**Background**

We are a start-up that rents remote camera heads to film crews and live sport. An operator at a console points a camera that hangs from a cable rig or a crane. We need a three-axis stabilised remote camera head that hangs under the carrier. First units must be on jobs next season; after that we need 30 a year.

**Goals**

- Carry cameras from 5 to 25 kg; at 25 kg the centre of mass may lie 60 to 115 mm above the camera's base.
- Pan without end, roll ±50°, tilt 80° up and 165° down, each at 180°/s.
- Hold the camera's aim when power fails.
- Keep the horizon level while the carrier tips by up to 8°.
- Keep rig vibration of 15 Hz and above away from the camera.
- Let both rigger and operator cut motor power.

**Constraints**

- Carrier: M16 bolt, two 5 mm pins 25 mm apart, and a safety bond.
- Feed: one cable with 28 V DC (15 A peak for the motors), console data and video.
- Camera: two 3/8-16 screws below, 60 mm apart, and one 1/4-20 above. Lens rods are 15 mm, 60 mm apart, 85 mm under the lens axis. The matte box is 278 x 174 mm, its front 305 mm ahead of the forward camera screw.
- At most 1 m from the carrier's face to the lowest point, camera level.
- At most 35 kg without camera, for two riggers.
- Works in rain.
- It hangs over people: no single failure may drop it.
- Parts and labour under €20,000 each. A small machine shop builds it, with no money for moulds or casting patterns and one fitter for assembly.

## Design

**What has to hang, and how it hangs**

The load that matters is 25 kg, or 245 N, on a head that may itself weigh more. Everything is hung, so balance decides the layout before strength does. If the camera balances about roll and tilt, it stays put when the motors die, and those two axes need no brakes. It also means that the motors only accelerate the load.

For tilt I can hold the camera in a fork with a bearing on each side, or from one side only. The fork is stiffer and easier to balance in roll. It also needs a second milled arm and bearing, aligned with the first, outside a cage that is already 273 mm wide. The price aim decides for one side. I pay for that with twist in the side arm and with trim weights.

The roll drive sits behind the camera at the foot of a curved arm. With the camera straight under the pan axis, the arm and drive would pull the head backwards. I therefore put the tilt axis 84 mm ahead of the pan axis, where the head hangs plumb with 22 kg aboard. Those 22 kg on the pan axis instead would leave 22 x 9.81 x 0.084 = 18 N m, a lean of over 4°.

The matte box sets the drop. Its upper front edge sweeps 244 mm about the tilt axis. With the camera 30 mm off centre, its corner reaches √(244² + 169²) = 297 mm as the head rolls. The plate under the hub is 326 mm above the axis. A drop 40 mm shorter would put the corner into it. The roll axis therefore lies 405 mm under the pan output, and the equipment box hangs behind the sweep.

**Three joints built alike**

180°/s is 30 rpm. A direct motor would have to give about 25 N m by itself. A frameless motor of 0.75 N m with a 50:1 strain wave reducer gives 0.75 x 50 x 0.7 = 26 N m at 1500 rpm. Pan and roll use a size 20 reducer rated at 25 N m, tilt a size 17 rated at 16. I take the largest camera as a block 400 x 200 mm: 25 x (0.4² + 0.2²)/12 = 0.42 kg m², or about 0.6 with cage and rotor. Then 16 N m reaches full speed in 0.12 s. Pan turns about 2 kg m² and needs 0.25 s.

The reducers' own crossed roller bearings carry the links. At roll, the camera gives 245 N x 0.376 m = 92 N m; cage, side arm and tilt drive bring it to about 125, of 187 allowed. Tilt sees about 50 of 124. The roll figure leaves a factor of only 1.5 for shocks, so at full payload this head is for cable rigs and cranes, not for vehicles on rough ground. The hardest stop of such a rig has to be worked out; if it and gravity together pass 1.5 g, roll needs a larger reducer.

Motor, encoder discs, bearing cup and cable tube are common to all three joints, which spares set-ups and spares stock. Cables run through a tube in the middle of each joint. Pan turns without end, so a slip ring sits in the neck. Roll and tilt only twist their leads, and a lug meets padded blocks 3° past travel. Index plungers lock the axes for transport.

**The arms**

With no money for patterns, the structure is milled from 6061-T6. The curved arm is a box 92 mm wide, made as two halves with 3 mm walls and three ribs, so a cutter reaches all of the inside and the leads run protected. Two 8 mm dowels, 40 mm apart, take the overhang's moment at the roll housing.

The side arm is twisted hardest on its slanted leg: 245 N x 0.307 m from the camera plus 12 N m from the cage, near 90 N m. As an open channel it would be about 20 times softer in twist than as a closed box. I close it with a 4 mm cover, bonded and screwed, so that the cover works as the fourth wall.

**Balancing by hand**

The camera stands on a dovetail that slides 54 mm fore and aft. Its jaws have three places, 15 mm apart. Seven stainless weights of 0.3 kg on the far side offset the tilt drive under a light camera and come off as the camera gets heavier. For height, the whole cage slides on a saddle at the tilt drive, 6 mm up and 36 down, by a jack screw. The dovetail's top then lies 87 to 129 mm under the tilt axis. Risers lift the camera by another 39 mm, which covers 48 to 90.

**Between carrier and head**

A rigid stalk would pass the carrier's tipping to the head. I hang it on a cardan with ±10° of swing about each hinge and four bought hydraulic dampers. Under it, six bought wire-rope isolators of 15 N/mm each stand between two hexagonal plates. By my mass budget they sag 5.2 mm under the rated load and ring at 6.9 Hz, or at 8.7 Hz with a 5 kg camera.

A 5 mm stainless tether of 14 kN runs from an eye on the top disc, where the carrier's bond hooks in, to a stop under the neck plate. It has 20 mm of slack, of which sag, sway and rocking take 5.2 + 9.4 + 4 = 18.6. Isolators of half the stiffness would sag 10.4 mm and pull it taut. Even 4 kg more, as the pieces add up to, would sag another 4 x 9.81/90 = 0.4 mm and leave 1 mm, too little for softer isolators or a wider swing.

**Power, sealing, assembly**

The feed plugs into the top disc and loops down to the pan housing. A stop loop runs through a switch on the arm's shoulder and the console's button to two transistor switches in series in the motor rail; opening it anywhere cuts the motors. Caps squeeze 1.5 mm EPDM to 1.15 mm, and lids 0.5 mm to 0.4.

The fitter builds each drive on the bench, then hub, neck, curved arm, side arm, tilt drive and cage, drawing the leads in as he goes. Caps and lids close when all is plugged. Isolator and cardan follow from above. For service, the head comes off at four M6 screws under the neck plate once the eye nut and the feed plug are off.

**Check against the brief**

- Payload: torque holds at 25 kg, and so do the bearings at rest; for a hard stop, roll's is still open. The centre-of-mass range of 60 to 115 mm is met by 48 to 129.
- Travel: met with the dovetail's jaws in their first place, with stops beyond it, though at worst less than 3 mm is left between matte box and side arm. In the other two places, a camera slid fully ahead brings the matte box against the side arm near 165° down. The side arm's slanted leg must move outward, yet stay clear of the curved arm at full roll, with its twist worked out anew. 180°/s is met on paper at the motor's 1500 rpm.
- Aim without power: met about roll and tilt once the camera is balanced; a badly trimmed one will drift. Pan balances only near 22 kg. With 5 kg, every 0.1 g of the carrier's braking turns it with about 17 x 0.981 x 0.084 = 1.4 N m. Whether the unpowered reducer holds that has to be worked out; if not, pan needs a brake.
- Tipping by 8°: met about either hinge alone with a heavy camera, since each swings ±10°. Missed on the diagonal, where a plunger meets its damper at about 7°. With 5 kg the head leans about 4°, which leaves 6° one way. Past these ends roll and tilt have to level the picture. For the full 8°, cardan and dampers must swing 4 + 8 = 12° every way, with tether slack to match.
- Vibration from 15 Hz: missed on paper, to be tested. The isolators begin to isolate at 8.7 x √2 = 12.3 Hz at worst. My estimate of the frame's own first mode is near 13 Hz, which is low and also limits the stabilising loop. It is the price of hanging the camera from one side. At 15 Hz, 1/((15/6.9)² - 1) x 1/((15/13)² - 1) = 0.8 of the shake still arrives; with a 5 kg camera, 1/((15/8.7)² - 1) = 0.5 would pass even rigid arms. Stiffness alone would lift the frame's mode into the band, so both arms must be stiffer and damped, and the isolators softer with more slack in the tether, at a mass to be worked out.
- Motor cut-off: met, at the shoulder and at the console.
- Carrier: met, by an M16 thread 20 mm deep, two 5.1 mm holes 25 mm apart and the eye for the bond. Feed: met, as two 15 A contacts each way carry 30 A against fuses of 15 + 10 + 3 = 28, beside data contacts and coax. Lower camera screws: met, two of 3/8-16, 60 mm apart. Rods: met on the risers for a lens axis 62 mm above the camera's base; a camera that stands straight on the dovetail would have none without the slotted clamp on the plate's front end, ahead of the cage floor. It shifts by 28 mm and can be turned over, which serves lens axes from 80 - 28 = 52 to 80 + 28 = 108 mm above the base; under 93 mm the rods end at the clamp. There the 300 mm rods would reach 80 + 300 - 16 = 364 mm ahead of the tilt axis and strike the roll hub, 308 mm behind it, with the camera tilted far down. A pair of 150 mm goes in the case for this; it reaches 214 mm, or 238 with the camera slid fully ahead. Upper screw: met up to a camera height of 192 mm on the dovetail, or 153 mm on the risers, which is the room under the top plate; the three spacer rings serve a camera up to 31 mm lower. Four more in the case, with a stud 83 mm long, serve one up to 31 + 32 = 63 mm lower; entry, seven rings, plate and nut take 7 + 56 + 8 + 8.4 = 79.4 mm of that stud.
- Matte box: met under the hub. With the camera slid fully ahead and the cage raised, 1 + 10 = 11 mm are left there; a curved arm with 10 mm less drop would leave little more than 1 mm. At the side arm it is missed in the jaws' other two places, as said under travel.
- Height: met, 862 mm, or 898 with the cage at its lowest. The rod clamp in its lowest place hangs another 15 mm under the cage floor, which makes 913.
- Mass: my budget is 27.2 kg with 2.2 kg of camera body and lens motor aboard, so 25 kg bare. The pieces add up to nearer 29. Both are under 35; to be weighed.
- Rain: to be tested.
- No single failure: missed in part. The tether and the carrier's bond bridge everything down to the neck plate, but the jerk through their slack has yet to be worked out against the rope's 14 kN and the eye nut's proof load of 8.4. The pan bearing turns endlessly and has no second retention, nor has the chain below it. A catch ring must hold the hub if that bearing parts, and steel ropes, led close by the roll and tilt axes so that they need little slack, must secure the camera to the hub and bear the fall through that slack.
- Cost: not costed. Common joints, milled plate, bought isolators and the single side arm serve it. Quotes, delivery times and the fitter's hours must show before release whether €20,000, next season and 30 a year can be kept.

The model that follows has none of these changes yet, and all hold up its release.

1. Design the second retention and settle the roll reducer.
2. Redraw both arms and choose softer isolators.
3. Widen the cardan's swing and settle what holds pan without power.

design.py (build123d, millimetres) builds the pieces and their assembly, and ends with product, the parts list, where each made piece names the folder of its shop programs. Its other words: bodies: what moves as one, the first standing still; joins: how the copies of a body hold; joints: a tree, each at 0 in the pose drawn; holds_by: the pair that keeps a setting, or hand, or load; stops: copies that meet at the end of a range; couples: gears, screws, belts and cables; followers: pushed along until they touch; cables: drawn only; order: each copy with the way it comes from, and how far; show: about six seconds of the product at work; stands: false if it is held, hung or bolted down; mounted: what a wall, door or bench holds; carries: the load of its use; yearly: how many are made in a year; spec: the ratings, loads, sizes and flows of such a product; drives: what moves each axis; tools: tool points with their payload; unit: two parts of one bought reducer or screw. Part 1 of 5:

FILE: design.py
"""Three-axis gyro-stabilised remote camera head on a wire-rope isolator: pan, roll and tilt, underslung."""

import functools
import math
from types import SimpleNamespace

from build123d import *


# ---------------------------------------------------------------- Axes
AXIS_Z = 126  # height of the roll and tilt axes
PAN_Z, ROLL_Y, TILT_X = 531, 282, 140  # the three reducers' output faces
TILT_Y = -84  # ahead of the pan axis, so that the payload offsets the arm behind: plumb with 22 kg aboard; with 5 it leans 4 degrees, which roll and tilt take out
BASE_TURN = 45  # the pan housing's faces against the arm
SWAY_Z, SWAY = 775, 10  # middle of the cardan, and the swing of each pivot
ROLL_RANGE, TILT_DOWN, TILT_UP, OVERRUN = 50, 165, 80, 3

# ---------------------------------------------------------------- Screws and fits
PITCH = {2.5: 0.45, 3: 0.5, 4: 0.7, 5: 0.8, 6: 1, 16: 2}
CLEAR = {2.5: 2.9, 3: 3.4, 4: 4.5, 5: 5.5, 6: 6.6}
SINK = {3: 6.2, 4: 8, 5: 9.5, 6: 11}
LEAD_IN, FIT, SLIP, BOND = 0.5, 0.02, 0.04, 0.05  # chamfer at seats; H7 over a ground h7; play of spigots; play of glued seats
EDGE_BREAK = 0.3  # on square edges that a hand meets; on milled pieces the programs cut it, and it is not drawn
DOWEL_PRESS, DOWEL_SLIP = {4: 3.98, 6: 5.98, 8: 7.98}, {4: 4.03, 6: 6.03, 8: 8.03}  # reamed, for m6 dowels

# ---------------------------------------------------------------- Drives: z runs back from the output face
LARGE = SimpleNamespace(od=95, flange=8, pcd=84, body=74, depth=25.5, seat=19, length=51.5, bore=21, shaft=26, out_d=62, out_pcd=46, out_n=8, out_m=4, in_d=34, in_pcd=27.5, spigot=32, grip=8, gap=0.8)  # hollow strain wave unit 20
SMALL = SimpleNamespace(od=84, flange=7, pcd=74, body=64, depth=28.5, seat=20, length=56.5, bore=19, shaft=24, out_d=54, out_pcd=40, out_n=12, out_m=3, in_d=32, in_pcd=25.5, spigot=30, grip=9, gap=1.3)  # hollow strain wave unit 17
RATIO, REDUCER_SCREWS, REDUCER_HOLE, REDUCER_PILOT, REDUCER_THREAD = 50, 12, 3.5, 3.5, 10
STATOR_D, STATOR_BORE, STATOR_Z, STACK, WINDING, SLOTS, POLES = 70, 51, 55, 10, 5, 18, 20  # frameless motor 70 x 10
ROTOR_D, ROTOR_BORE, ROTOR_Z0, ROTOR_Z1 = 49.8, 40, 53, 67
HUB_SHOULDER_D, HUB_PILOT, HUB_WEB = 44, 4.5, 4
CUP_D, CUP_PRESS, CUP_BORE, CUP_NECK_D, CUP_LIP_T = 35, 0.02, 23.5, 38, 1.5  # the bearing cup is drawn by its lip, with the motor's code disc on it, to reach the rotor hub's screws
BEARING_D, BEARING_BORE, BEARING_W, BEARING_Z, BEARING_PRESS = 26, 17, 5, 61.5, 0.01  # 6803 in the cup, N7: it centres the tube, which slips in it
CODE_D, CODE_T, CODE_BORE, MOTOR_CODE_Z, OUTPUT_CODE_Z = 34, 2.5, 19, 67, 74.1  # one disc on each side of the encoder board, 0.6 from its sensor
CODE_PERIODS, CODE_POLE, CODE_ROWS = 32, 1.5, 3.6  # iC-MU150: the width of a master pole, and from the master track to the nonius track
SENSOR_R = CODE_PERIODS * CODE_POLE / math.pi - CODE_ROWS / 2
TUBE_D, TUBE_END_D, TUBE_BORE, TUBE_Z0, TUBE_PLAY, TUBE_SCREW_Z, TUBE_KEY_D, TUBE_KEY_DEPTH = 18, 16, 13, -9, 0.03, -5.5, 3.1, 1.1
TUBE_JOURNAL_Z, TUBE_Z1, TUBE_PILOT, TUBE_THREAD = BEARING_Z - 0.5, OUTPUT_CODE_Z, 2.5, 12
DISC_HUB_M, DISC_HUB_L, DISC_HUB_PILOT_D, DISC_HUB_PILOT, DISC_HUB_RELIEF_D, DISC_HUB_RELIEF = 14, 10, 15, 2, 12.6, 2  # M14x1, in the tube's end
DISC_HUB_D, DISC_HUB_AF, DISC_HUB_BORE, DISC_HUB_Z1 = 24, 22, 10.5, OUTPUT_CODE_Z + CODE_T + 2
LEAD_D, SEAL_WAYS = 3, ((2, -2), (-2, 2))  # the two leads through the tilt tube's seal
BUSH_GRIP, BUSH_LIP_D, SEAL_GRIP, SEAL_LIP_D = 0.4, 14.5, 1.4, 16  # a grommet's oversize in its hole, and its lip
FLANGE_T, FLANGE_PILOT, FLANGE_RELIEF, SPIGOT_L, CLOCK_L, CLOCK_OUT = 3, 3, 1.5, 6, 10, 4  # one dowel clocks each flange, and its lug, to the link
STOP_AT, STOP_HALF, STOP_H, STOP_GRIP, LUG_GAP = 105, 22.5, 7.5, 4.5, 3.5  # the stop block sits under two of the reducer's screws; the flange's lug passes over the others
STOP_PAD_L, STOP_PAD_W, STOP_PAD_T = 8, 5, 3
LOCK_D, LOCK_PIN, LOCK_HOLE, LOCK_TRAVEL, LOCK_THREAD, LOCK_WALL = 8, 4, 4.2, 4, 15, 13.5  # index plunger M8x1

# ---------------------------------------------------------------- Housings, caps and lids, in the drives' frames
FRONT, BACK = -1, 76
MIDDLE = (FRONT + BACK) / 2
RECESS_D, RECESS_Z = 84, 71  # room for the encoder board
WAY_D, WAY_Z, WAY_PITCH = 7, 69.5, 9  # cable holes
PAN_HALF, PAN_CORNER, ROLL_HALF, TILT_HALF_X, TILT_HALF_Y = 63, 21, 59, 49, 46
BAY_L, BAY_W, BAY_R, BAY_FLOOR = 71, 60, 4, 52  # board bays under the caps
CAP_SCREW_X, CAP_SCREW_Y, CAP_GRIP, CAP_ROOF = 18, 37, 5, 2.5
PAN_CAP = SimpleNamespace(half=42, top=38, straight=6, high=10)
ROLL_CAP = SimpleNamespace(half=59, top=36, straight=3, high=17)
TILT_CAP = SimpleNamespace(half=46, top=25, straight=5, high=22)
CAP_STEP, CAP_STEP_W = 14.5, 49  # the tilt cap's room narrows under its slopes
DRAIN_D, DRAIN_X = 2.4, -30  # in the lower tilt cap
GASKET_T, GASKET_GAP = 0.5, 0.4  # soft EPDM, 40 Shore A
CAP_GASKET_T, CAP_GASKET_GAP, CAP_GASKET_W = 1.5, 1.15, 81  # the caps land on their rails: 23% of squeeze, and 11% on the thinnest sheet
LID_W, LID_T, LID_R, LID_SCREW = 90, 2.5, 6, 37
BAND_W, BAND_Y0, BAND_Y1, BAND_H, BAND_EDGE, BAND_WALL, BAND_ROOF = 46, -45, 52, 13.6, 4, 4, 1.6
POST_X, POST_Y, POST_D = 51, 40, 11
PAN_LOCK, ROLL_LOCK_R, TILT_LOCK = (-56, 26), 54, (-19, 42.5)  # each pin rides on its housing's face all the way to its hole
POCKET_Z0, POCKET_Z1, POCKET_FLOOR, POCKET_R, PAN_POCKET_W, ROLL_POCKET_W = 33, 67, 40, 6.5, 72, 94  # lightening pockets
FRONT_COVER_L, FRONT_COVER_W, FRONT_POCKET_W, FRONT_POCKET_FLOOR = 71, 56, 36, 38  # on the tilt housing
FRONT_COVER_SCREWS = [(x, y) for x in (-29, 0, 29) for y in (-23, 23)]
STEM_W, STEM_TOP, STEM_R = 48, 102, 8.5  # the roll housing's stem
TENON_FRONT, TENON_TOP, TENON_PLAY, TENON_SCREW_Y, TENON_SCREW_Z, TENON_DOWEL_Z = 8, 130, 0.2, 116, (30, 44), (17, 57)  # two dowels carry the overhang's moment
STEM_WAY_D, STEM_WAY_X, STEM_WAY_Z = 10, 7, 69
STEM_RECESS_Z, STEM_RECESS_L, STEM_RECESS_Y, STEM_RECESS_H, STEM_RECESS_DEPTH = 40, 44, 84, 26, 19
SHELF_T, SHELF_L, SHELF_FRONT, SHELF_GRIP = 29, 50, 16, 18  # the shelf that carries the side arm
TILT_WAYS, TILT_WAY_L = (-1, -10), 16  # cable holes into the side arm, which open beside the encoder board

# ---------------------------------------------------------------- Boards
BOARD_L, BOARD_W, BOARD_T, BOARD_R, BOARD_HOLE = 50, 56, 1.6, 3, 2.7
BOARD_Z, SERVO_Z = 35, 29  # a servo board's headers open at its edge, and have 19 before them for plugs 14 long; the power board stands as low, with its plugs under the feed socket
SPACER_L, SPACER_AF, SPACER_STUD, SPACER_THREAD = 5, 5, 6, 4
BOARD_HOLES = [(x, y) for x in (-21, 21) for y in (-24, 24)]
NOTCH_L, NOTCH_W, FEED_WELL_W = 10, 16, 38  # the feed socket's leads pass the power board into a well, where their loop lies
CONTROLLER_TAIL, CONTROLLER_RING, CONTROLLER_CAMERA = 12, (-28.5, 13.5), (-28.5, -15)  # the controller is longer by a tail with two plugs
ENCODER_L, ENCODER_W, ENCODER_BORE, ENCODER_SCREW_R, ENCODER_TURN = 83, 30, 19, 39, -45
ENCODER_PLUG = (26, -11.6)
SERVO_BUS, SERVO_MOTOR, POWER_PAN, POWER_RING = (16.1, 16.3), (16.1, -1), (-13, -14.4), (-13, 23.4)  # pin 1 of each plug
SERVO_PLUGS, LENS_BOARD_PLUGS = (-16.1, -4, 11.8), (-12.2, 0, 11.5)  # across the housing
PEG_D, PEG_AHEAD, RING_PEGS, BUS_PEGS, MOTOR_PEGS = 3, 4.32, (2.16, 9.86), (2.16, 6.86), (3,)  # Micro-Fit 3.0 right-angle headers
PAD_L, PAD_W, PAD_T, PAD_AT = 8, 24, 2.7, (-3, -4)  # the thermal pad, as squeezed under the servo board's transistors

# ---------------------------------------------------------------- Suspension, from the top down
BOSS_D, BOSS_TOP, BOSS_SINK, BOSS_EDGE, BOSS_PCD, BOSS_THREAD = 40, 862, 3, 3, 28, 11
CARRIER_M, CARRIER_DEPTH, CARRIER_PIN, CARRIER_PIN_PCD, CARRIER_PIN_DEPTH = 16, 20, 5.1, 25, 8  # M16 for the carrier's bolt, and two holes for its pins, which take the pan torque
DISC_D, DISC_Z, DISC_H = 152, 802, 13
DISC_SLOT_R, DISC_SLOT_L, DISC_SLOT_W, DISC_SLOT_ANGLES = 60, 40, 13, (-45, -135)
BOSS_H = BOSS_TOP - DISC_Z - DISC_H + BOSS_SINK
YOKE_L, YOKE_W, YOKE_T, YOKE_SCREW_X, YOKE_SCREW_Y, EAR_W, EAR_T, EAR_GAP, EAR_LEAD = 56, 64, 8, 20, 24, 22, 9.8, 0.2, 1
SPIDER_W, SPIDER_H, PIVOT_D, PIVOT_OFFSET = 28, 32, 8, 6  # the two pivots cross, one over and one under the middle
BUSH_D, BUSH_L, BUSH_FLANGE_D, BUSH_FLANGE_T = 10, 9.5, 15, 1
YOKE_RISE, PIVOT_L = DISC_Z - SWAY_Z - PIVOT_OFFSET, SPIDER_W + 2 * (BUSH_FLANGE_T + EAR_GAP + EAR_T)
DAMPER_R, DAMPER_D, DAMPER_H = 58, 27, 25
# Each damper stands at half stroke on its plunger, whose head meets its nose at the end of the swing. Their springs only return the rods:
# 4 x 12 N, which a hand on the disc overcomes to fit the pivot, and 7 N m/rad beside 160 to 250 from gravity. Screwed down on the plungers, they lock the cardan level.
DAMPER_M, DAMPER_THREAD, DAMPER_ROD_D, DAMPER_ROD_L, DAMPER_GAP, DAMPER_TRAVEL = 20, 18, 5, 24, 8, 8.5
PLUNGER_D, PLUNGER_STUB, COLLAR_D, COLLAR_H, PLUNGER_HEAD_D, PLUNGER_HEAD_H = 8, 14, 16, 3, 11, 2.5
RING_D, RING_H, RING_WELL_D, RING_SCREW_Z = 136, 20, 96, 13
RING_BORE, RING_DRAIN_D = 40, 18  # the two drains break into the well, and the tether runs through one
RING_SLOT_L, RING_SLOT_H, RING_SLOT_AT, RING_SLOT_FLOOR, RING_SLOT_Z = 18, 6, 28, 52, 12
EARTH_AT, EARTH_THREAD = 193, 7  # the earth lead that bridges the cardan's lined bushes
HEX_AF, HEX_T, HEX_Z0, HEX_Z1, HEX_BORE, HEX_PCD = 180, 8, 679, 737, 50, 70
WINDOW_IN, WINDOW_OUT, WINDOW_R, SPOKE_W = 46, 75, 8.5, 24
BAR_L, BAR_W, BAR_T, BAR_SCREW = 86, 12, 8, 37.5
BAR_R = HEX_AF / 2 - BAR_W / 2
# 7 x 19 rope, EI 2020 N mm2: 6.5 EI / (0.149 x 18^3) is 15 N/mm a coil; the six give 5.2 and ring at 6.9 Hz under the rated load, 3.3 and 8.7 Hz under a 5 kg camera
ROPE_D, ROPE_PITCH, ROPE_LOOPS, ROPE_SEAT = 3, 9, 7, 3
ROPE_SPAN = HEX_Z1 - HEX_Z0 - 2 * (HEX_T + ROPE_SEAT)
ROPE_HOLES = [(k - (ROPE_LOOPS - 1) / 2 + 0.25) * ROPE_PITCH for k in range(ROPE_LOOPS)]
NECK_D, NECK_H, NECK_BORE, NECK_SPIGOT_D, NECK_SPIGOT_L, NECK_PILOT_L = 92, 39, 72, 80, 2, 1.5
NECK_WEB_Z, NECK_WEB_T, NECK_UNDERCUT_D, NECK_WAY_D, NECK_WAY_R = 13, 4, 78, 12, 29
NECK_STEP_D, NECK_STEP_Z = 86, 32
NECK_WALL = (NECK_D - NECK_BORE) / 2
VENT_M, VENT_AF, VENT_H, VENT_THREAD, VENT_AT, VENT_Z, TEST_PORT_Z = 6, 10, 6, 7, -42, 24, 8
NECK_PLATE_T, ADAPTER_T, ADAPTER_ROOM_D, PLATE_EDGE = 9, 10, 56, 1
PLATE_SCREWS = [(x, y) for x in (-22, 22) for y in (-54, 54)]  # the head comes off its suspension at these four
SLIP_RING_D, SLIP_RING_L, SLIP_FLANGE_D, SLIP_FLANGE_T, SLIP_PCD, SLIP_STUB_D, SLIP_STUB_L = 22, 40, 44, 2.5, 35, 8, 9  # capsule slip ring
SOCKET_M, SOCKET_Z, CARRIER_SOCKET, PLUG_L = 20, 58, (43, 30), 74
TETHER_AT, TETHER_D, TETHER_M, TETHER_HOLE = (-38, 38), 5, 8, 10.5  # 14 kN rope from the carrier's bond to a stop under the neck plate
TETHER_SLACK = 20  # sag takes 5.2 of it, full sway 9.4 and the isolator's rocking 4
SWAGE_D, SWAGE_L, SWAGE_THREAD, TETHER_STOP_D, TETHER_STOP_L, EYE_D, EYE_BORE, EYE_COLLAR_D, EYE_THREAD = 10, 30, 21, 14.5, 12, 36, 20, 20, 8.5

# ---------------------------------------------------------------- Hub and curved arm
ARM_W, HUB_H, NOSE_R, HUB_Y, NOSE_EDGE, NOSE_BLEND = 92, 72, 66, 104, 8, 12
FACET_DROP, FACET_Y, FACET_X, HUB_SEAM = 31, 18, 38, 3
HUB_ROOM_W, HUB_ROOM_Y0, HUB_ROOM_Y1, HUB_ROOM_R, HUB_GATE_W, HUB_GATE_R = 76, -46, 52, 16, 28, 8.5
TONGUE_W, TONGUE_L, TONGUE_H, TONGUE_WAY_H = 72, 36, 48, 36
TONGUE_SCREW_X, TONGUE_SCREW_Y, TONGUE_GRIP, TONGUE_LEAD, PLUG_T = 25, (77, 95), 16, 1, 2
BRACKET_X, BRACKET_Y0, BRACKET_Y1, BRACKET_SCREW_Y, BRACKET_GRIP, BRACKET_THREAD = -66, 18, 58, (41, 51), 12, 9  # carries the pan lock
HUB_PLATE_T, HUB_PLATE_R, HUB_PLATE_Y = 4, 57, 72
HUB_PLATE_SCREWS = [(x, y) for x in (-42, 42) for y in (-25, 20, 65)]
CONTROLLER_Y, HUB_PLATE_WAYS = -3, ((-9, 27), (9, 27))
BOX_X, BOX_Y = -4, 16  # the box hangs behind all that the matte box sweeps
BOX_W, BOX_L, BOX_H, BOX_WALL, BOX_SIDE, BOX_END, SPOOL_D, SPOOL_H = 68, 56, 45, 3, 4, 6, 46, 14
BOX_SCREWS = [(x, y) for x in (-25.5, 25.5) for y in (-23.5, 23.5)]
POWER_OUTLET = SimpleNamespace(x=22, drop=33, m=12, d=14)  # three sockets of which none takes another's plug, with a finger's room between them
VIDEO_OUTLET = SimpleNamespace(x=0, drop=16, m=10, d=14.5)
CONTROL_OUTLET = SimpleNamespace(x=-22, drop=33, m=10, d=11.5)
OUTLETS, OUTLET_L = (POWER_OUTLET, VIDEO_OUTLET, CONTROL_OUTLET), 30
SERVICE_M, SERVICE_Y, SERVICE_DROP, SERVICE_L = 16, -12, 31, 34
CONVERTER_L, CONVERTER_W, CONVERTER_H, CONVERTER_AT = 36, 24, 16, (7, -8)
ARM_INNER_R, ARM_OUTER_R, FOOT_Y0, FOOT_Y1, FOOT_Z, FOOT_EDGE, ARM_EDGE = 310, 380, 280, 371, 236, 8, 1.5
ARM_WALL, RIB_T, RIB_ANGLES, RIB_WAY_R, RIB_WAY_W, ARM_BAY_R = 3, 12, (60, 44, 28), 342, 22, 6.5
RIB_SCREW_R, RIB_INNER_SCREW_R, RIB_DOWEL_R = 370, (318, 311, 305), 359.5
RIB_DOWEL_L, TENON_DOWEL_L = 12, 70
RIB_SLOT_W, RIB_SLOT_TRAVEL, RIB_SLOT_DEPTH = 4.06, 1, 8  # the tenon's dowels locate the far half; the ribs' stand in slots that point at them, and only keep the seam flush
RIB_GRIP, TENON_GRIP = 10, 36  # from the joint between the halves to the screws' heads
ARM_LIP = 1.6  # a round inside corner under the tongue
ARM_TURN = 45  # the halves lie with their chord along x
SWITCH_AT, SWITCH_M = (130, 487), 16

# ---------------------------------------------------------------- Roll hub and side arm
ROLL_HUB_W, ROLL_HUB_L, ROLL_HUB_TOP, ROLL_HUB_BOTTOM, ROLL_HUB_EDGE = 96, 55, 45, -40, 8
ROLL_HUB_ROOM_D, ROLL_COVER_D, ROLL_COVER_PCD, COVER_T, HUB_SHELF_X = 62, 78, 71, 2, 90
SIDE_X, SIDE_W, SIDE_H, SIDE_DROP, SIDE_CORNER_Y, SIDE_ANGLE, SIDE_SLANT_W, SIDE_EDGE = 216, 60, 53, 5, 135, 41, 44, 3
SIDE_WALL, SIDE_ROOF, SIDE_END, SIDE_COVER_T, SIDE_SCREW_IN = 8, 7, 8, 4, 5  # a box, closed by its bonded cover, since the payload twists it with 90 N m
SIDE_WELL, SIDE_WAY_Y, SIDE_WAY_W, HUB_WAY_Z, SIDE_DRAIN, SIDE_DRAIN_D = 28, 252, 16, 12, (186, 120), 4
ROOT_SCREWS = [(x, y) for x in (166, 188) for y in (-27, 2)]
END_SCREWS = [(x, y) for x in (58, 80) for y in (234, 269)]
ROOT_DOWELS, END_DOWELS, SHELF_DOWEL_L = [(177, -30), (177, 5)], [(69, 231), (69, 272)], 16

# ---------------------------------------------------------------- Cage, about the middle of the tilt axis
CAGE_GAP = 0.5  # between the tilt flange and the upright that slides past it
CAGE_HALF, CAGE_D, UPRIGHT_T, CAGE_TOP, FLOOR_TOP, FLOOR_T, FLOOR_EDGE, FLOOR_WEB = TILT_X - FLANGE_T - CAGE_GAP, 64, 16, 124, -103, 23, 16, 6
CAGE_SCREW_X, FLOOR_SCREW_Y, UPRIGHT_FLOOR_THREAD, UPRIGHT_BRIDGE_THREAD = CAGE_HALF - UPRIGHT_T / 2, (-21, 0, 21), 15, 11.5
ACCESSORY_X, ACCESSORY_DROP = (39, 58, 77, 96), 10
FLOOR_POCKETS, FLOOR_POCKET_Y = ((-116, 6), (11, 116)), (-20, 26)
WINDOW_EDGE, WINDOW_WEB, NEAR_WINDOWS, FAR_WINDOWS = 8, 5, [(82, 104)], [(-82, -62), (56, 84)]
BRIDGE_Y, BRIDGE_T, BRIDGE_H, BRIDGE_BAR, BRIDGE_TOP_HALF, BRIDGE_LEG, BRIDGE_SLOT_W, BRIDGE_FOOT = -18, 24, 48, 15, CAGE_HALF - 15, 20, 17, 6
BRIDGE_HOLES = (-90, -25, 72)  # M4, for accessories
PERCH_L, PERCH_H, PERCH_WALL = 38, 33, 3.5  # the accessory bracket behind the bridge's near leg
PERCH_Y = BRIDGE_Y + (BRIDGE_T + PERCH_L) / 2
GYRO_X, GYRO_L, GYRO_H = 64, 48, 22
GYRO_SCREWS = [(x, y) for x in (-27.5, 27.5) for y in (-7, 7)]

# ---------------------------------------------------------------- Balance
SLED_ROWS, SLED_Y = (-30, -15, 0), 16  # the jaws have three places; in the first, 25 kg offset the tilt drive about the roll axis
SLED_X = SLED_ROWS[0]
BALANCE_AHEAD, BALANCE_BACK = 24, 30  # how far the camera slides to balance the tilt axis
# The cage slides on the tilt saddle: 25 kg balance with their centre 86 to 133 over the dovetail plate, or 49 to 96 over the risers
CAGE_UP, CAGE_DOWN = 6, 36
SADDLE_W, SADDLE_Z0, SADDLE_Z1, SADDLE_T, SADDLE_R, SADDLE_PLAY, SADDLE_EAR = 50, -44, 36, LOCK_WALL, 6.5, 0.2, 16
SLIDE_SCREWS = [(y, z) for y in (-17, 17) for z in (-36, 29)]
SPINE_T, SPINE_Y0, SPINE_TOP, SPINE_SLOT_W = 26, -27, 77.5, 18  # the near upright is thicker where it carries the load
NOSE_W, NOSE_Z0, NOSE_Z1, JACK_X, JACK_M, JACK_L, JACK_SEAT = 12, 24, 31, -21.5, 5, 55, 2  # the cage stands on the saddle's nose by a jack screw, which sets its height
WEIGHTS, WEIGHT_D, WEIGHT_T, WEIGHT_HOLE = 7, 70, 10, 11  # they offset the tilt drive under a light camera, and come off as it gets heavier
TRIM_Y, TRIM_Z, TRIM_TRAVEL, TRIM_SLOT = -16, -9, 40, 12.2  # the weights slide up and down, to stay on the tilt axis when the cage is moved
TRIM_ARM_D, TRIM_ARM_L, TRIM_M, TRIM_STUD_L = 32, 82, 10, 190
SLOT_NUT_W, SLOT_NUT_HEAD, SLOT_NUT_TONGUE_W, SLOT_NUT_TONGUE = 18, 7, 11.6, 7  # DIN 508, for a slot of 12

# ---------------------------------------------------------------- Camera package, about its sled
LENS_Z, LENS_D, LENS_REAR_D, LENS_Y0 = 8, 84, 76, -170
LENS_GRIP_Y, LENS_GRIP_L, LENS_GRIP_RIBS = 2, 16, 48
CAMERA_W, CAMERA_Y0, CAMERA_Y1, CAMERA_Z0, CAMERA_Z1 = 110, 49, 144, -54, 75
HOOD_W, HOOD_H, HOOD_Y, STAGE_W, STAGE_H, STAGE_Y0, STAGE_Y1 = 278, 174, -241, 190, 144, -196, -171
DOVETAIL_HALF, DOVETAIL_T, DOVETAIL_FLANK, DOVETAIL_Y0, DOVETAIL_Y1 = 40, 10, 8, -80, 136
DOVETAIL_POCKET_X, DOVETAIL_POCKET_Y, DOVETAIL_POCKET_DEPTH = (10, 29), (-60, 132), 6
JAW_L, JAW_TIP, JAW_HEEL, JAW_OUT, JAW_LIFT, JAW_SCREW_X, JAW_SCREW_Y = CAGE_D, 33, 53, 57, 0.5, 47.5, 15
ROD_D, ROD_WALL, ROD_SPACING, ROD_DROP, ROD_BORE, ROD_L, ROD_Y = 15, 1, 60, 85, 15.07, 300, -106  # 15 mm lightweight standard: 60 apart, and 85 under the optical axis
ROD_Z = LENS_Z - ROD_DROP
CLAMP_HALF, CLAMP_EAR, CLAMP_SLIT, CLAMP_SCREW_X, TOWER_HALF = 49, 11, 3, 44, 20
ROD_CLAMP_T, ROD_CLAMP_FIX_X, ROD_CLAMP_TRAVEL, ROD_CLAMP_THREAD = 16, 12, 28, 10  # on the dovetail plate's front end, for a camera without risers
RISER_T, RISER_Y, SUPPORT_T, SUPPORT_Y, SUPPORT_H = 20, (64, 124), 10, 27, 36
RISER_FOOT_X, RISER_FOOT_THREAD, RISER_SINK_D = 16, 10, 15
CRADLE_HALF, CRADLE_T, CRADLE_Z0, CRADLE_SLOPE, CRADLE_SCREW_X, CRADLE_SCREW_Z, CRADLE_TRAVEL = 24, 4, 14, 30, 11, 27, 5  # it is slid up against the lens, and then clamped
TOP_PLATE_Z, TOP_PLATE_T, TOP_PLATE_X, TOP_PLATE_Y0, TOP_PLATE_Y1, TOP_PLATE_SCREW_Y, TOP_PLATE_GRIP, TOP_PLATE_THREAD = 99, 8, 12, -44, 112, (-20, 20), 10, 11
TOP_PLATE_SCALLOPS = [(-50, 112, 8), (-64, 100, 10), (-88, 106, 6), (-98, 78, 10), (UPRIGHT_T - CAGE_HALF, 76, 4)]
TOP_PLATE_POCKET, TOP_PLATE_POCKET_DEPTH = (-104, 4, -34, 14), 5  # underneath
BRACES, BRACE_T, BRACE_Y, BRACE_D, BRACE_HOLE = 3, 8, 58, 24, 7  # the top plate slides down by one ring's height, on to a camera of any height
TOP_ROD_X, TOP_ROD_Z, TOP_ROD_L, TOP_CLAMP_Y, TOP_CLAMP_W, TOP_CLAMP_T, TOP_CLAMP_BORE = -45, LENS_Z + 49, 170, 10, 26, 20, 15.1
CAMERA_SCREW_D, BRACE_SCREW_D = 9.525, 6.35  # 3/8-16 and 1/4-20 camera threads
CAMERA_SCREW_L = 19.05  # it passes 10 of a riser, or of the dovetail plate under a large camera, and enters 9
BRACE_SCREW_L, BRACE_ENTRY = 50.8, 7  # a stud in the camera, whose nut clamps up to three rings; one 83 long, in the case, serves up to seven

UP, DOWN = (Align.CENTER, Align.CENTER, Align.MIN), (Align.CENTER, Align.CENTER, Align.MAX)
X, Y, Z = Vector(1, 0, 0), Vector(0, 1, 0), Vector(0, 0, 1)


# ================================================================ Helpers
def polar(r, angle):
    return r * math.cos(math.radians(angle)), r * math.sin(math.radians(angle))


def ring(pcd, count, start=0):
    return [polar(pcd / 2, start + k * 360 / count) for k in range(count)]


def mirrored(half):
    """A symmetric outline from its right half."""
    return [*half, *((-c[0], *c[1:]) for c in reversed(half))]


def mirrored_spans(a, b):
    return (-b, -a), (a, b)


def facing(points, out):
    """Places for holes and screws: z points out of the work."""
    return [Plane(origin=tuple(p), z_dir=out).location for p in points]


def on_z(points, z, out=Z):
    return facing([(x, y, z) for x, y in points], out)


def on_rim(d, angle, z):
    return Plane((*polar(d / 2, angle), z), x_dir=Z, z_dir=(*polar(1, angle), 0)).location


def sunk(places, depth):
    return [p * Pos(0, 0, -depth) for p in places]


def within(frame, places):
    return [frame * p for p in places]


def on_each(frames, places):
    return [frame * p for frame in frames for p in places]


def outline(corners, plane=Plane.XY):
    """A face through corners (x, y) or (x, y, radius)."""
    with BuildSketch(plane) as face:
        with BuildLine():
            Polyline(*(c[:2] for c in corners), close=True)
        make_face()
        for x, y, *radius in corners:
            if radius:
                fillet(face.vertices().sort_by_distance((x, y, 0))[0], radius[0])
    return face.sketch


def oblong(x0, x1, y0, y1, r, plane=Plane.XY):
    return outline([(x, y, r) if r else (x, y) for x, y in ((x0, y0), (x1, y0), (x1, y1), (x0, y1))], plane)


def centred(length, width, r):
    return oblong(-length / 2, length / 2, -width / 2, width / 2, r)


def slot_face(travel, width, plane=Plane.XY, at=(0, 0)):
    """Along y."""
    with BuildSketch(plane) as face:
        with Locations(at):
            SlotCenterToCenter(travel, width, rotation=90)
    return face.sketch


def round_face(d):
    with BuildSketch() as face:
        Circle(d / 2)
    return face.sketch


def octagon(half, corner, plane=Plane.XY):
    return outline(mirrored([(half - corner, -half), (half, corner - half), (half, half - corner), (half - corner, half)]), plane)


def add_prism(face, amount, way=Z):
    extrude(face, amount, dir=way)


def cut_prism(face, amount, way=Z):
    extrude(face, amount, dir=way, mode=Mode.SUBTRACT)


def turned(corners, mode=Mode.ADD):
    """Revolves corners (diameter, z) about the z axis."""
    revolve(outline([(d / 2, z) for d, z in corners], Plane.XZ), Axis.Z, mode=mode)


def drill(places, d, depth):
    with Locations(*places):
        Cylinder(d / 2, depth, align=DOWN, mode=Mode.SUBTRACT)


def tap(places, m, depth):
    """A blind thread, its core hole three pitches deeper."""
    drill(places, m, depth)
    drill(places, round(m - PITCH[m] + 0.01, 1), depth + 3 * PITCH[m])


def counterbore(seats, m, grip, above):
    """Room for socket screws whose heads bear at the seats."""
    drill(seats, CLEAR[m], grip)
    drill(sunk(seats, -above), SINK[m], above)


def seat(place, d, depth):
    """A bored seat with its lead-in."""
    drill([place], d, depth)
    with Locations(place):
        Cone(d / 2, d / 2 + LEAD_IN, LEAD_IN, align=DOWN, mode=Mode.SUBTRACT)


def break_edges(part, axis, end, size):
    chamfer(part.faces().sort_by(axis)[end].outer_wire().edges(), size)


# ================================================================ Frames
BASE = Rot(0, 0, BASE_TURN)
PAN = Pos(0, 0, PAN_Z) * BASE
ROLL = Plane((0, ROLL_Y, AXIS_Z), x_dir=-X, z_dir=Y).location
TILT = Plane((TILT_X, TILT_Y, AXIS_Z), x_dir=-Z, z_dir=X).location
DRIVES = [(PAN, LARGE), (ROLL, LARGE), (TILT, SMALL)]
FLIP = Rot(180, 0, 0)
HUB_Z = PAN_Z - FLANGE_T
HUB = Pos(0, 0, HUB_Z)
HUB_PLATE = HUB * Pos(0, 0, -HUB_H - GASKET_GAP - HUB_PLATE_T)
BOX = HUB_PLATE * Pos(BOX_X, BOX_Y, -GASKET_GAP)
ARM_SIDE = Plane.XY.rotated((0, 0, ARM_TURN)).shift_origin(Vector(-HUB_Y, -HUB_Z).rotate(Axis.Z, ARM_TURN))  # x and y on it are the head's y and z
ARM = Plane.YZ.location * ARM_SIDE.location.inverse()
ROLL_HUB_Y = ROLL_Y - FLANGE_T
ROLL_HUB = Pos(0, ROLL_HUB_Y, AXIS_Z)
SIDE = Pos(0, 0, AXIS_Z - SIDE_DROP)
ROOT_Y = TILT_Y + TILT_HALF_Y
CAGE = Pos(0, TILT_Y, AXIS_Z)
SLED = CAGE * Pos(SLED_X, SLED_Y, 0)
BRIDGE = CAGE * Pos(0, BRIDGE_Y, CAGE_TOP)
NECK_Z = PAN_Z + BACK
NECK = BASE * Pos(0, 0, NECK_Z)
NECK_PLATE = NECK * Pos(0, 0, NECK_H)
ADAPTER = NECK_PLATE * Pos(0, 0, NECK_PLATE_T)
ADAPTER_H = HEX_Z0 - NECK_Z - NECK_H - NECK_PLATE_T
HEX_PLATES = [Pos(0, 0, HEX_Z0), Pos(0, 0, HEX_Z1) * FLIP]
RING = BASE * Pos(0, 0, HEX_Z1)
RING_FLOOR = SWAY_Z - PIVOT_OFFSET - YOKE_RISE - HEX_Z1
DISC = BASE * Pos(0, 0, DISC_Z)
YOKES = [Pos(0, 0, HEX_Z1 + RING_FLOOR) * Rot(0, 0, 90), Pos(0, 0, DISC_Z) * FLIP]


def side_of(x, z=MIDDLE):
    """On a housing's side at x: z out of it, x toward its back."""
    return Plane((x, 0, z), x_dir=Z, z_dir=X * math.copysign(1, x)).location


CAPS = [frame * side_of(way * half) for frame, half in ((PAN, PAN_HALF), (ROLL, ROLL_HALF), (TILT, TILT_HALF_X)) for way in (-1, 1)]
DRIVE_BAYS = [PAN * side_of(-BAY_FLOOR, SERVO_Z), ROLL * side_of(-BAY_FLOOR, SERVO_Z), TILT * side_of(-TILT_HALF_X, SERVO_Z)]
POWER_BAY, LENS_BAY = PAN * side_of(BAY_FLOOR, SERVO_Z), TILT * side_of(TILT_HALF_X, BOARD_Z)
CONTROLLER_BAY = HUB_PLATE * Pos(0, CONTROLLER_Y, HUB_PLATE_T) * Rot(0, 0, 90)
ON_SPACERS = Pos(0, 0, SPACER_L)
ENCODER = Pos(0, 0, RECESS_Z) * Rot(0, 0, ENCODER_TURN)
LID = Pos(0, 0, BACK + GASKET_GAP)
FEED = CAPS[1] * Pos(SOCKET_Z - MIDDLE, 0, PAN_CAP.high)
TILT_FRONT = Plane((0, -TILT_HALF_Y, MIDDLE), x_dir=Z, z_dir=-Y).location

# ================================================================ Hole patterns that two pieces share
CAP_SCREWS = [(x, y) for x in (-CAP_SCREW_X, CAP_SCREW_X) for y in (-CAP_SCREW_Y, CAP_SCREW_Y)]
LID_SCREWS = [(x, y) for x in (-LID_SCREW, LID_SCREW) for y in (-LID_SCREW, LID_SCREW)]
ENCODER_SCREWS = ring(2 * ENCODER_SCREW_R, 2)
POSTS = [(x, y) for x in (-POST_X, POST_X) for y in (-POST_Y, POST_Y)]
DAMPERS = ring(2 * DAMPER_R, 4)
HEX_SCREWS = ring(HEX_PCD, 6)
HEX_SCREWS_ON_BASE = ring(HEX_PCD, 6, -BASE_TURN)
BARS = [Rot(0, 0, 60 * k) * Pos(BAR_R, 0, 0) for k in range(6)]
BAR_SCREWS = [(0, -BAR_SCREW), (0, BAR_SCREW)]
YOKE_SCREWS = [(x, y) for x in (-YOKE_SCREW_X, YOKE_SCREW_X) for y in (-YOKE_SCREW_Y, YOKE_SCREW_Y)]
RING_SCREWS = [on_rim(RING_D, a, RING_SCREW_Z) for a in (0, 90, 180, 270)]
DISC_EARTH, RING_EARTH = on_rim(DISC_D, EARTH_AT, DISC_H / 2), on_rim(RING_D, EARTH_AT, RING_SCREW_Z / 2)
VENT, TEST_PORT = on_rim(NECK_D, VENT_AT, VENT_Z), on_rim(NECK_D, VENT_AT, TEST_PORT_Z)
TONGUE_SCREWS = [(x, y) for x in (-TONGUE_SCREW_X, TONGUE_SCREW_X) for y in TONGUE_SCREW_Y]
TENON_SCREWS, TENON_DOWELS = ([(ROLL_Y + z, AXIS_Z + TENON_SCREW_Y) for z in row] for row in (TENON_SCREW_Z, TENON_DOWEL_Z))
TENON_MIDDLE = (ROLL_Y + sum(TENON_DOWEL_Z) / 2, AXIS_Z + TENON_SCREW_Y)
ROLL_COVER_SCREWS = ring(ROLL_COVER_PCD, 4, 45)
JAW_SCREWS = [(JAW_SCREW_X, y) for y in (-JAW_SCREW_Y, JAW_SCREW_Y)]
FLOOR_SCREWS = [(x, y) for x in (-CAGE_SCREW_X, CAGE_SCREW_X) for y in FLOOR_SCREW_Y]
TOP_CLAMP_SCREWS = [(way * (SLED_ROWS[1] - SLED_ROWS[0]) / 2, 0) for way in (-1, 1)]
CLAMP_SCREWS = [(-CLAMP_SCREW_X, 0), (CLAMP_SCREW_X, 0)]
RISER_FEET = [(-RISER_FOOT_X, 0), (RISER_FOOT_X, 0)]
FOOT_SEATS = on_z([(x, y) for x, _ in RISER_FEET for y in RISER_Y], DOVETAIL_POCKET_DEPTH, -Z)
ROD_CLAMP_FIXINGS = facing([(x, DOVETAIL_Y0, DOVETAIL_T / 2) for x in (-ROD_CLAMP_FIX_X, ROD_CLAMP_FIX_X)], -Y)


def arc_centre(start, end, radius):
    """Of the arc that runs clockwise from start to end."""
    a, b = Vector(start), Vector(end)
    return (a + b) / 2 + (b - a).normalized().cross(Z) * math.sqrt(radius**2 - (b - a).length ** 2 / 4)


OUTER_CENTRE = arc_centre((HUB_Y, HUB_Z), (FOOT_Y1, FOOT_Z), ARM_OUTER_R)
INNER_CENTRE = arc_centre((HUB_Y + ARM_LIP, HUB_Z - HUB_H), (FOOT_Y0, FOOT_Z), ARM_INNER_R)


def on_rib(r, angle):
    return tuple(OUTER_CENTRE + Vector(polar(r, angle)))[:2]


RIB_SCREWS = [on_rib(r, a) for a, inner in zip(RIB_ANGLES, RIB_INNER_SCREW_R) for r in (inner, RIB_SCREW_R)]
RIB_DOWELS = [on_rib(RIB_DOWEL_R, a) for a in RIB_ANGLES[::2]]


def on_arm(points, z, out=Z):
    return within(ARM_SIDE.location, on_z(points, z, out))


def slant(inset, x=None, y=None):
    """A point of the side arm's slanted leg, so far inside its outer face, at the given x or y."""
    c, s = polar(1, SIDE_ANGLE)
    reach = SIDE_X * c + SIDE_CORNER_Y * s - inset
    return (x, (reach - x * c) / s) if y is None else ((reach - y * s) / c, y)


SIDE_COVER_SCREWS = [*((x, y) for x in (SIDE_X - SIDE_SCREW_IN, SIDE_X - SIDE_W + SIDE_SCREW_IN) for y in (32, 76, 120)),
                     *(slant(SIDE_SCREW_IN, y=y) for y in (160, 205, 250)), *(slant(SIDE_SLANT_W - SIDE_SCREW_IN, y=y) for y in (165, 205))]


def output_screws(unit, z):
    return on_z(ring(unit.out_pcd, unit.out_n), z, -Z)


def clock_pin(unit):
    """On the flange's face toward the link."""
    return on_z([(-unit.out_d / 2 - 4, 0)], -FLANGE_T, -Z)


def cut_output_mount(frame, unit, thick):
    """In a link that sits on a drive: the spigot's seat, the dowel's hole and the screw holes. The frame is the drive's."""
    seat(frame * Pos(0, 0, -FLANGE_T), unit.spigot, thick)
    drill([frame * place * FLIP for place in clock_pin(unit)], DOWEL_SLIP[4], CLOCK_OUT + 1)
    drill(within(frame, output_screws(unit, -FLANGE_T - unit.grip)), CLEAR[unit.out_m], unit.grip)


# ================================================================ Drive pieces
def rotor_screws(unit):
    return on_z(ring(unit.in_pcd, 6), unit.length - 1 + HUB_WEB)


def rotor_hub(unit):
    face = unit.length - 1
    start, web, end = face - HUB_PILOT, face + HUB_WEB, MOTOR_CODE_Z - 1
    pilot, rotor = unit.in_d + FIT, ROTOR_BORE - BOND
    with BuildPart() as hub:
        turned([(pilot + 2 * LEAD_IN, start), (HUB_SHOULDER_D, start), (HUB_SHOULDER_D, ROTOR_Z0), (rotor, ROTOR_Z0), (rotor, end - LEAD_IN), (rotor - 2 * LEAD_IN, end),
                (CUP_D + 2 * LEAD_IN, end), (CUP_D, end - LEAD_IN), (CUP_D, web), (unit.bore, web), (unit.bore, face), (pilot, face), (pilot, start + LEAD_IN)])
        drill(rotor_screws(unit), CLEAR[3], HUB_WEB)
    return hub.part


def make_large_rotor_hub():
    return rotor_hub(LARGE)


def make_small_rotor_hub():
    return rotor_hub(SMALL)


def make_bearing_cup():
    neck, end, shoulder = MOTOR_CODE_Z - 1, MOTOR_CODE_Z + CODE_T, BEARING_Z + BEARING_W
    spigot, disc, bearing = CUP_D + CUP_PRESS, CODE_D + BOND, BEARING_D - BEARING_PRESS
    with BuildPart() as cup:
        turned([(bearing + 2 * LEAD_IN, BEARING_Z), (spigot - 2 * LEAD_IN, BEARING_Z), (spigot, BEARING_Z + LEAD_IN), (spigot, neck), (CUP_NECK_D, neck), (CUP_NECK_D, end - CUP_LIP_T),
                (HUB_SHOULDER_D, end - CUP_LIP_T), (HUB_SHOULDER_D, end), (disc + 2 * LEAD_IN, end), (disc, end - LEAD_IN), (disc, MOTOR_CODE_Z), (CUP_BORE, MOTOR_CODE_Z),
                (CUP_BORE, shoulder), (bearing, shoulder), (bearing, BEARING_Z + LEAD_IN)])
    return cup.part


def sector(inner, outer, start, end, plane=Plane.XY):
    """A face between two diameters and two angles."""
    with BuildSketch(plane) as face:
        with BuildLine():
            arcs = [CenterArc((0, 0), d / 2, start, end - start) for d in (inner, outer)]
            for t in (0, 1):
                Line(*(arc @ t for arc in arcs))
        make_face()
    return face.sketch


def lug_angles(unit):
    """The lug on the output flange meets the stop block's pads just past the ends of travel."""
    back, forth = (ROLL_RANGE, ROLL_RANGE) if unit is LARGE else (TILT_UP, TILT_DOWN)
    touch = OVERRUN + STOP_HALF + round(math.degrees(2 * STOP_PAD_T / unit.body))
    return STOP_AT + back + touch, STOP_AT + 360 - forth - touch


def lug_height(unit):
    return unit.seat - unit.flange - LUG_GAP - FLANGE_PILOT


def tube_screw(d):
    return facing([(0, d / 2, TUBE_SCREW_Z)], Y)


def output_flange(unit):
    tip, spigot, pilot, rim = -FLANGE_T - SPIGOT_L, unit.spigot - SLIP, unit.out_d + FIT, FLANGE_PILOT + lug_height(unit)
    start, end = lug_angles(unit)
    with BuildPart() as flange:
        turned([(TUBE_END_D, tip), (spigot - 2 * LEAD_IN, tip), (spigot, tip + LEAD_IN), (spigot, -FLANGE_T), (unit.od, -FLANGE_T), (unit.od, rim), (unit.body + 2, rim), (unit.body + 2, FLANGE_PILOT),
                (pilot + 2 * LEAD_IN, FLANGE_PILOT), (pilot, FLANGE_PILOT - LEAD_IN), (pilot, 0), (unit.shaft + 2, 0), (unit.shaft + 2, -FLANGE_RELIEF), (TUBE_END_D, -FLANGE_RELIEF)])
        cut_prism(sector(unit.body, unit.od + 2, end - 360, start, Plane.XY.offset(FLANGE_PILOT)), lug_height(unit))
        drill(output_screws(unit, -FLANGE_T), CLEAR[unit.out_m], FLANGE_T)
        drill(clock_pin(unit), DOWEL_PRESS[4], FLANGE_T + FLANGE_PILOT)
        drill(tube_screw(unit.spigot), 3, (unit.spigot - TUBE_BORE) / 2)
    return flange.part


def make_large_output_flange():
    return output_flange(LARGE)


def make_small_output_flange():
    return output_flange(SMALL)


def stop_screws(unit):
    return on_z([polar(unit.pcd / 2, way * 180 / REDUCER_SCREWS) for way in (-1, 1)], STOP_GRIP)


def stop_block(unit):
    with BuildPart() as block:
        add_prism(sector(unit.body + 0.4, unit.od, -STOP_HALF, STOP_HALF), STOP_H)
        counterbore(stop_screws(unit), 3, STOP_GRIP, STOP_H - STOP_GRIP)
    return block.part


def make_large_stop_block():
    return stop_block(LARGE)


def make_small_stop_block():
    return stop_block(SMALL)

def make_cable_tube():
    """Bonded in the flange and keyed by the set screw's end; with the disc hub off, the two draw out of the drive as one."""
    start, end, spigot, journal = TUBE_Z0, TUBE_Z1, TUBE_END_D - TUBE_PLAY, BEARING_BORE - FIT
    pilot, threaded = end - TUBE_PILOT, end - TUBE_THREAD
    with BuildPart() as tube:
        turned([(TUBE_BORE, start), (spigot - 0.6, start), (spigot, start + 0.3), (spigot, -FLANGE_RELIEF), (TUBE_D, -FLANGE_RELIEF), (TUBE_D, TUBE_JOURNAL_Z), (journal, TUBE_JOURNAL_Z),
                (journal, end - 0.3), (journal - 0.4, end), (DISC_HUB_PILOT_D, end), (DISC_HUB_PILOT_D, pilot), (DISC_HUB_M, pilot), (DISC_HUB_M, threaded), (TUBE_BORE, threaded)])
        drill(tube_screw(TUBE_END_D), TUBE_KEY_D, TUBE_END_D / 2)
    return tube.part


def make_disc_hub():
    """The output's code disc is bonded under its head; unscrewed, it frees the encoder board and the tube."""
    tip, step, head = TUBE_Z1 - DISC_HUB_L, TUBE_Z1 - DISC_HUB_PILOT, OUTPUT_CODE_Z + CODE_T
    pilot, disc = DISC_HUB_PILOT_D - TUBE_PLAY, CODE_BORE - BOND
    with BuildPart() as hub:
        turned([(DISC_HUB_BORE + 1, tip), (DISC_HUB_M - 1.2, tip), (DISC_HUB_M, tip + 0.6), (DISC_HUB_M, step - DISC_HUB_RELIEF), (DISC_HUB_RELIEF_D, step - DISC_HUB_RELIEF), (DISC_HUB_RELIEF_D, step),
                (pilot - 0.4, step), (pilot, step + 0.3), (pilot, TUBE_Z1), (disc - 0.6, TUBE_Z1), (disc, TUBE_Z1 + 0.3), (disc, head), (DISC_HUB_D, head), (DISC_HUB_D, DISC_HUB_Z1),
                (DISC_HUB_BORE + 2 * LEAD_IN, DISC_HUB_Z1), (DISC_HUB_BORE, DISC_HUB_Z1 - LEAD_IN), (DISC_HUB_BORE, tip + 1)])
        Box(DISC_HUB_D, DISC_HUB_AF, DISC_HUB_Z1, align=UP, mode=Mode.INTERSECT)
    return hub.part


def cut_drive_seats(unit, half, floor, lock, boards):
    """What all three housings have: seats for reducer and stator, the encoder's recess, cable holes on two sides, and the lock's hole; also two bays, where the floor lies inside the face. boards: the height of the board on each side."""
    front, shoulder = Pos(0, 0, FRONT) * FLIP, Pos(0, 0, unit.seat) * FLIP
    seat(front, unit.od + 2 * unit.gap, unit.seat - FRONT)
    seat(shoulder, unit.body + FIT, unit.depth + 1)
    drill([Pos(0, 0, BACK)], RECESS_D, BACK - RECESS_Z)
    seat(Pos(0, 0, RECESS_Z), STATOR_D + BOND, RECESS_Z - STATOR_Z)
    drill([Pos(0, 0, STATOR_Z)], STATOR_D - 2, STATOR_Z - min(unit.seat + unit.depth, STATOR_Z - WINDING - 1))
    tap(on_z(ring(unit.pcd, REDUCER_SCREWS), unit.seat, -Z), 3, REDUCER_THREAD)
    tap(within(ENCODER, on_z(ENCODER_SCREWS, 0)), 2.5, 6)
    drill(on_z([lock], FRONT, -Z), LOCK_HOLE, LOCK_TRAVEL + 1)
    for way in (-1, 1):
        side = side_of(way * half)
        if floor < half:
            cut_prism(oblong(-BAY_L / 2, BAY_L / 2, -BAY_W / 2, BAY_W / 2, BAY_R, Plane(side)), half - floor, -X * way)
        tap(within(side, on_z(CAP_SCREWS, 0)), 3, 7)
        drill(facing([(way * floor, k * WAY_PITCH, WAY_Z) for k in (-1, 0, 1)], X * way), WAY_D, floor - 31)
        if way in boards:
            tap(within(side_of(way * floor, boards[way]), on_z(BOARD_HOLES, 0)), 2.5, SPACER_STUD + 1)


def cut_pocket(out, width, face, floor=POCKET_FLOOR, z1=POCKET_Z1):
    """In the side of a housing that looks along out, between the reducer's screws and the encoder's recess."""
    cut_prism(oblong(POCKET_Z0, z1, -width / 2, width / 2, POCKET_R, Plane(out * face, x_dir=Z, z_dir=out)), face - floor, -out)


def make_pan_housing():
    with BuildPart() as housing:
        add_prism(octagon(PAN_HALF, PAN_CORNER, Plane.XY.offset(FRONT)), BACK - FRONT)
        for end in (0, -1):
            break_edges(housing, Axis.Z, end, LEAD_IN)
        cut_drive_seats(LARGE, PAN_HALF, BAY_FLOOR, tuple(Vector(PAN_LOCK).rotate(Axis.Z, -BASE_TURN))[:2], {-1: SERVO_Z, 1: SERVO_Z})
        cut_pocket(X, FEED_WELL_W, BAY_FLOOR, z1=WAY_Z - WAY_D + 1)
        tap(on_z(POSTS, BACK), 6, 14)
        cut_pocket(Y, PAN_POCKET_W, PAN_HALF)
    return housing.part


def make_roll_housing():
    with BuildPart() as housing:
        add_prism(outline(mirrored([(ROLL_HALF, -ROLL_HALF), (ROLL_HALF, ROLL_HALF), (STEM_W / 2, ROLL_HALF, STEM_R), (STEM_W / 2, TENON_TOP)]), Plane.XY.offset(FRONT)), BACK - FRONT)
        cut_prism(oblong(-STEM_W, STEM_W, STEM_TOP - TENON_PLAY, TENON_TOP, 0, Plane.XY.offset(FRONT)), TENON_FRONT - FRONT)
        cut_drive_seats(LARGE, ROLL_HALF, BAY_FLOOR, (0, -ROLL_LOCK_R), {-1: SERVO_Z})
        cut_pocket(-Y, ROLL_POCKET_W, ROLL_HALF)
        cut_pocket(X, BAY_W - 4, BAY_FLOOR, z1=WAY_Z - WAY_D + 1)
        tap(on_z(LID_SCREWS, BACK), 3, 7)
        for way in (-1, 1):
            with BuildSketch(Plane((way * STEM_W / 2, STEM_RECESS_Y, STEM_RECESS_Z), x_dir=Z, z_dir=X * way)):
                RectangleRounded(STEM_RECESS_L, STEM_RECESS_H, 6.5)
            extrude(amount=-STEM_RECESS_DEPTH, mode=Mode.SUBTRACT)
        for row, d in ((TENON_SCREW_Z, CLEAR[6]), (TENON_DOWEL_Z, DOWEL_SLIP[8])):
            drill(facing([(STEM_W / 2, TENON_SCREW_Y, z) for z in row], X), d, STEM_W)
        drill(facing([(x, TENON_TOP, STEM_WAY_Z) for x in (-STEM_WAY_X, STEM_WAY_X)], Y), STEM_WAY_D, TENON_TOP - 32.5)
    return housing.part


ROOT_SEATS = within(SIDE, on_z(ROOT_SCREWS, -SHELF_GRIP, -Z))
END_SEATS = within(SIDE, on_z(END_SCREWS, -SHELF_GRIP, -Z))


def make_tilt_housing():
    with BuildPart() as housing:
        add_prism(oblong(-TILT_HALF_X, TILT_HALF_X, -TILT_HALF_Y, TILT_HALF_Y, 0, Plane.XY.offset(FRONT)), BACK - FRONT)
        shelf = [(SIDE_DROP, TILT_HALF_Y), (SIDE_DROP + SHELF_T, TILT_HALF_Y), (SIDE_DROP + SHELF_T, TILT_HALF_Y + SHELF_L), (SIDE_DROP, TILT_HALF_Y + SHELF_L)]
        add_prism(outline(shelf, Plane.XY.offset(SHELF_FRONT)), BACK - SHELF_FRONT)
        cut_drive_seats(SMALL, TILT_HALF_X, TILT_HALF_X, TILT_LOCK, {-1: SERVO_Z, 1: BOARD_Z})
        tap(on_z(LID_SCREWS, BACK), 3, 7)
        counterbore(within(TILT.inverse(), ROOT_SEATS), 6, SHELF_GRIP, SHELF_T - SHELF_GRIP)
        drill(within(TILT.inverse() * SIDE, on_z(ROOT_DOWELS, 0)), DOWEL_SLIP[6], SHELF_T)
        drill(facing([(x, TILT_HALF_Y, WAY_Z) for x in TILT_WAYS], Y), WAY_D, TILT_WAY_L)
        cut_pocket(-Y, FRONT_POCKET_W, TILT_HALF_Y, FRONT_POCKET_FLOOR)
        tap(within(TILT_FRONT, on_z(FRONT_COVER_SCREWS, 0)), 3, 5)
    return housing.part


def make_front_cover():
    with BuildPart() as cover:
        add_prism(centred(FRONT_COVER_L, FRONT_COVER_W, 3), COVER_T)
        drill(on_z(FRONT_COVER_SCREWS, COVER_T), CLEAR[3], COVER_T)
    return cover.part


def cap_slope(size, way):
    return Plane((0, way * size.top, size.high), z_dir=(0, way * (size.high - size.straight), size.half - size.top))


def cap(size, opening=None):
    length, room = BACK - FRONT, size.high - CAP_ROOF
    with BuildPart() as cover:
        add_prism(outline(mirrored([(size.half, 0), (size.half, size.straight), (size.top, size.high)]), Plane.YZ.offset(-length / 2)), length, X)
        cut_prism(oblong(-length, length, -CAP_GASKET_W / 2 - 0.2, CAP_GASKET_W / 2 + 0.2, 0), CAP_GASKET_GAP)
        cut_prism(centred(BAY_L, BAY_W, BAY_R), min(room, CAP_STEP))
        if room > CAP_STEP:
            cut_prism(centred(BAY_L, CAP_STEP_W, BAY_R), room)
        counterbore(on_z(CAP_SCREWS, CAP_GRIP), 3, CAP_GRIP, size.high)
        if opening:
            x, d = opening
            drill(on_z([(x, 0)], size.high), d, CAP_ROOF)
    return cover.part


def make_pan_cap():
    return cap(PAN_CAP)


def make_feed_cap():
    return cap(PAN_CAP, opening=(SOCKET_Z - MIDDLE, SOCKET_M + 0.5))


def make_roll_cap():
    return cap(ROLL_CAP)


def make_tilt_cap():
    return cap(TILT_CAP)


def make_lower_tilt_cap():
    return cap(TILT_CAP, opening=(DRAIN_X, DRAIN_D))


def gasket(outside, opening, screws, thick=GASKET_T):
    with BuildPart() as seal:
        add_prism(outside, thick)
        cut_prism(opening, thick)
        drill(on_z(screws, thick), CLEAR[3], thick)
    return seal.part


def make_cap_gasket():
    return gasket(centred(BACK - FRONT, CAP_GASKET_W, 0), centred(BAY_L, BAY_W, BAY_R), CAP_SCREWS, CAP_GASKET_T)


def lid_outline():
    half, band = LID_W / 2, BAND_W / 2
    return outline(mirrored([(half, -half, LID_R), (half, half, LID_R), (band, half, 3.5), (band, BAND_Y1)]))


def make_lid():
    band = BAND_W / 2
    with BuildPart() as lid:
        add_prism(lid_outline(), LID_T)
        with BuildSketch(Plane.XY.offset(LID_T)):
            with Locations((0, (BAND_Y0 + BAND_Y1) / 2)):
                Rectangle(BAND_W, BAND_Y1 - BAND_Y0)
        extrude(amount=BAND_H - LID_T)
        chamfer(lid.faces().sort_by(Axis.Z)[-1].edges().filter_by(Axis.Y), BAND_EDGE)
        cut_prism(oblong(BAND_WALL - band, band - BAND_WALL, BAND_WALL - RECESS_D / 2, RECESS_D / 2 - BAND_WALL, 4), BAND_H - BAND_ROOF)
        drill(on_z(LID_SCREWS, LID_T), CLEAR[3], LID_T)
    return lid.part


def make_lid_gasket():
    return gasket(lid_outline(), round_face(RECESS_D), LID_SCREWS)


# ================================================================ Boards
def pegs(pin, offsets):
    return [(pin[0] + PEG_AHEAD, pin[1] - offset) for offset in offsets]
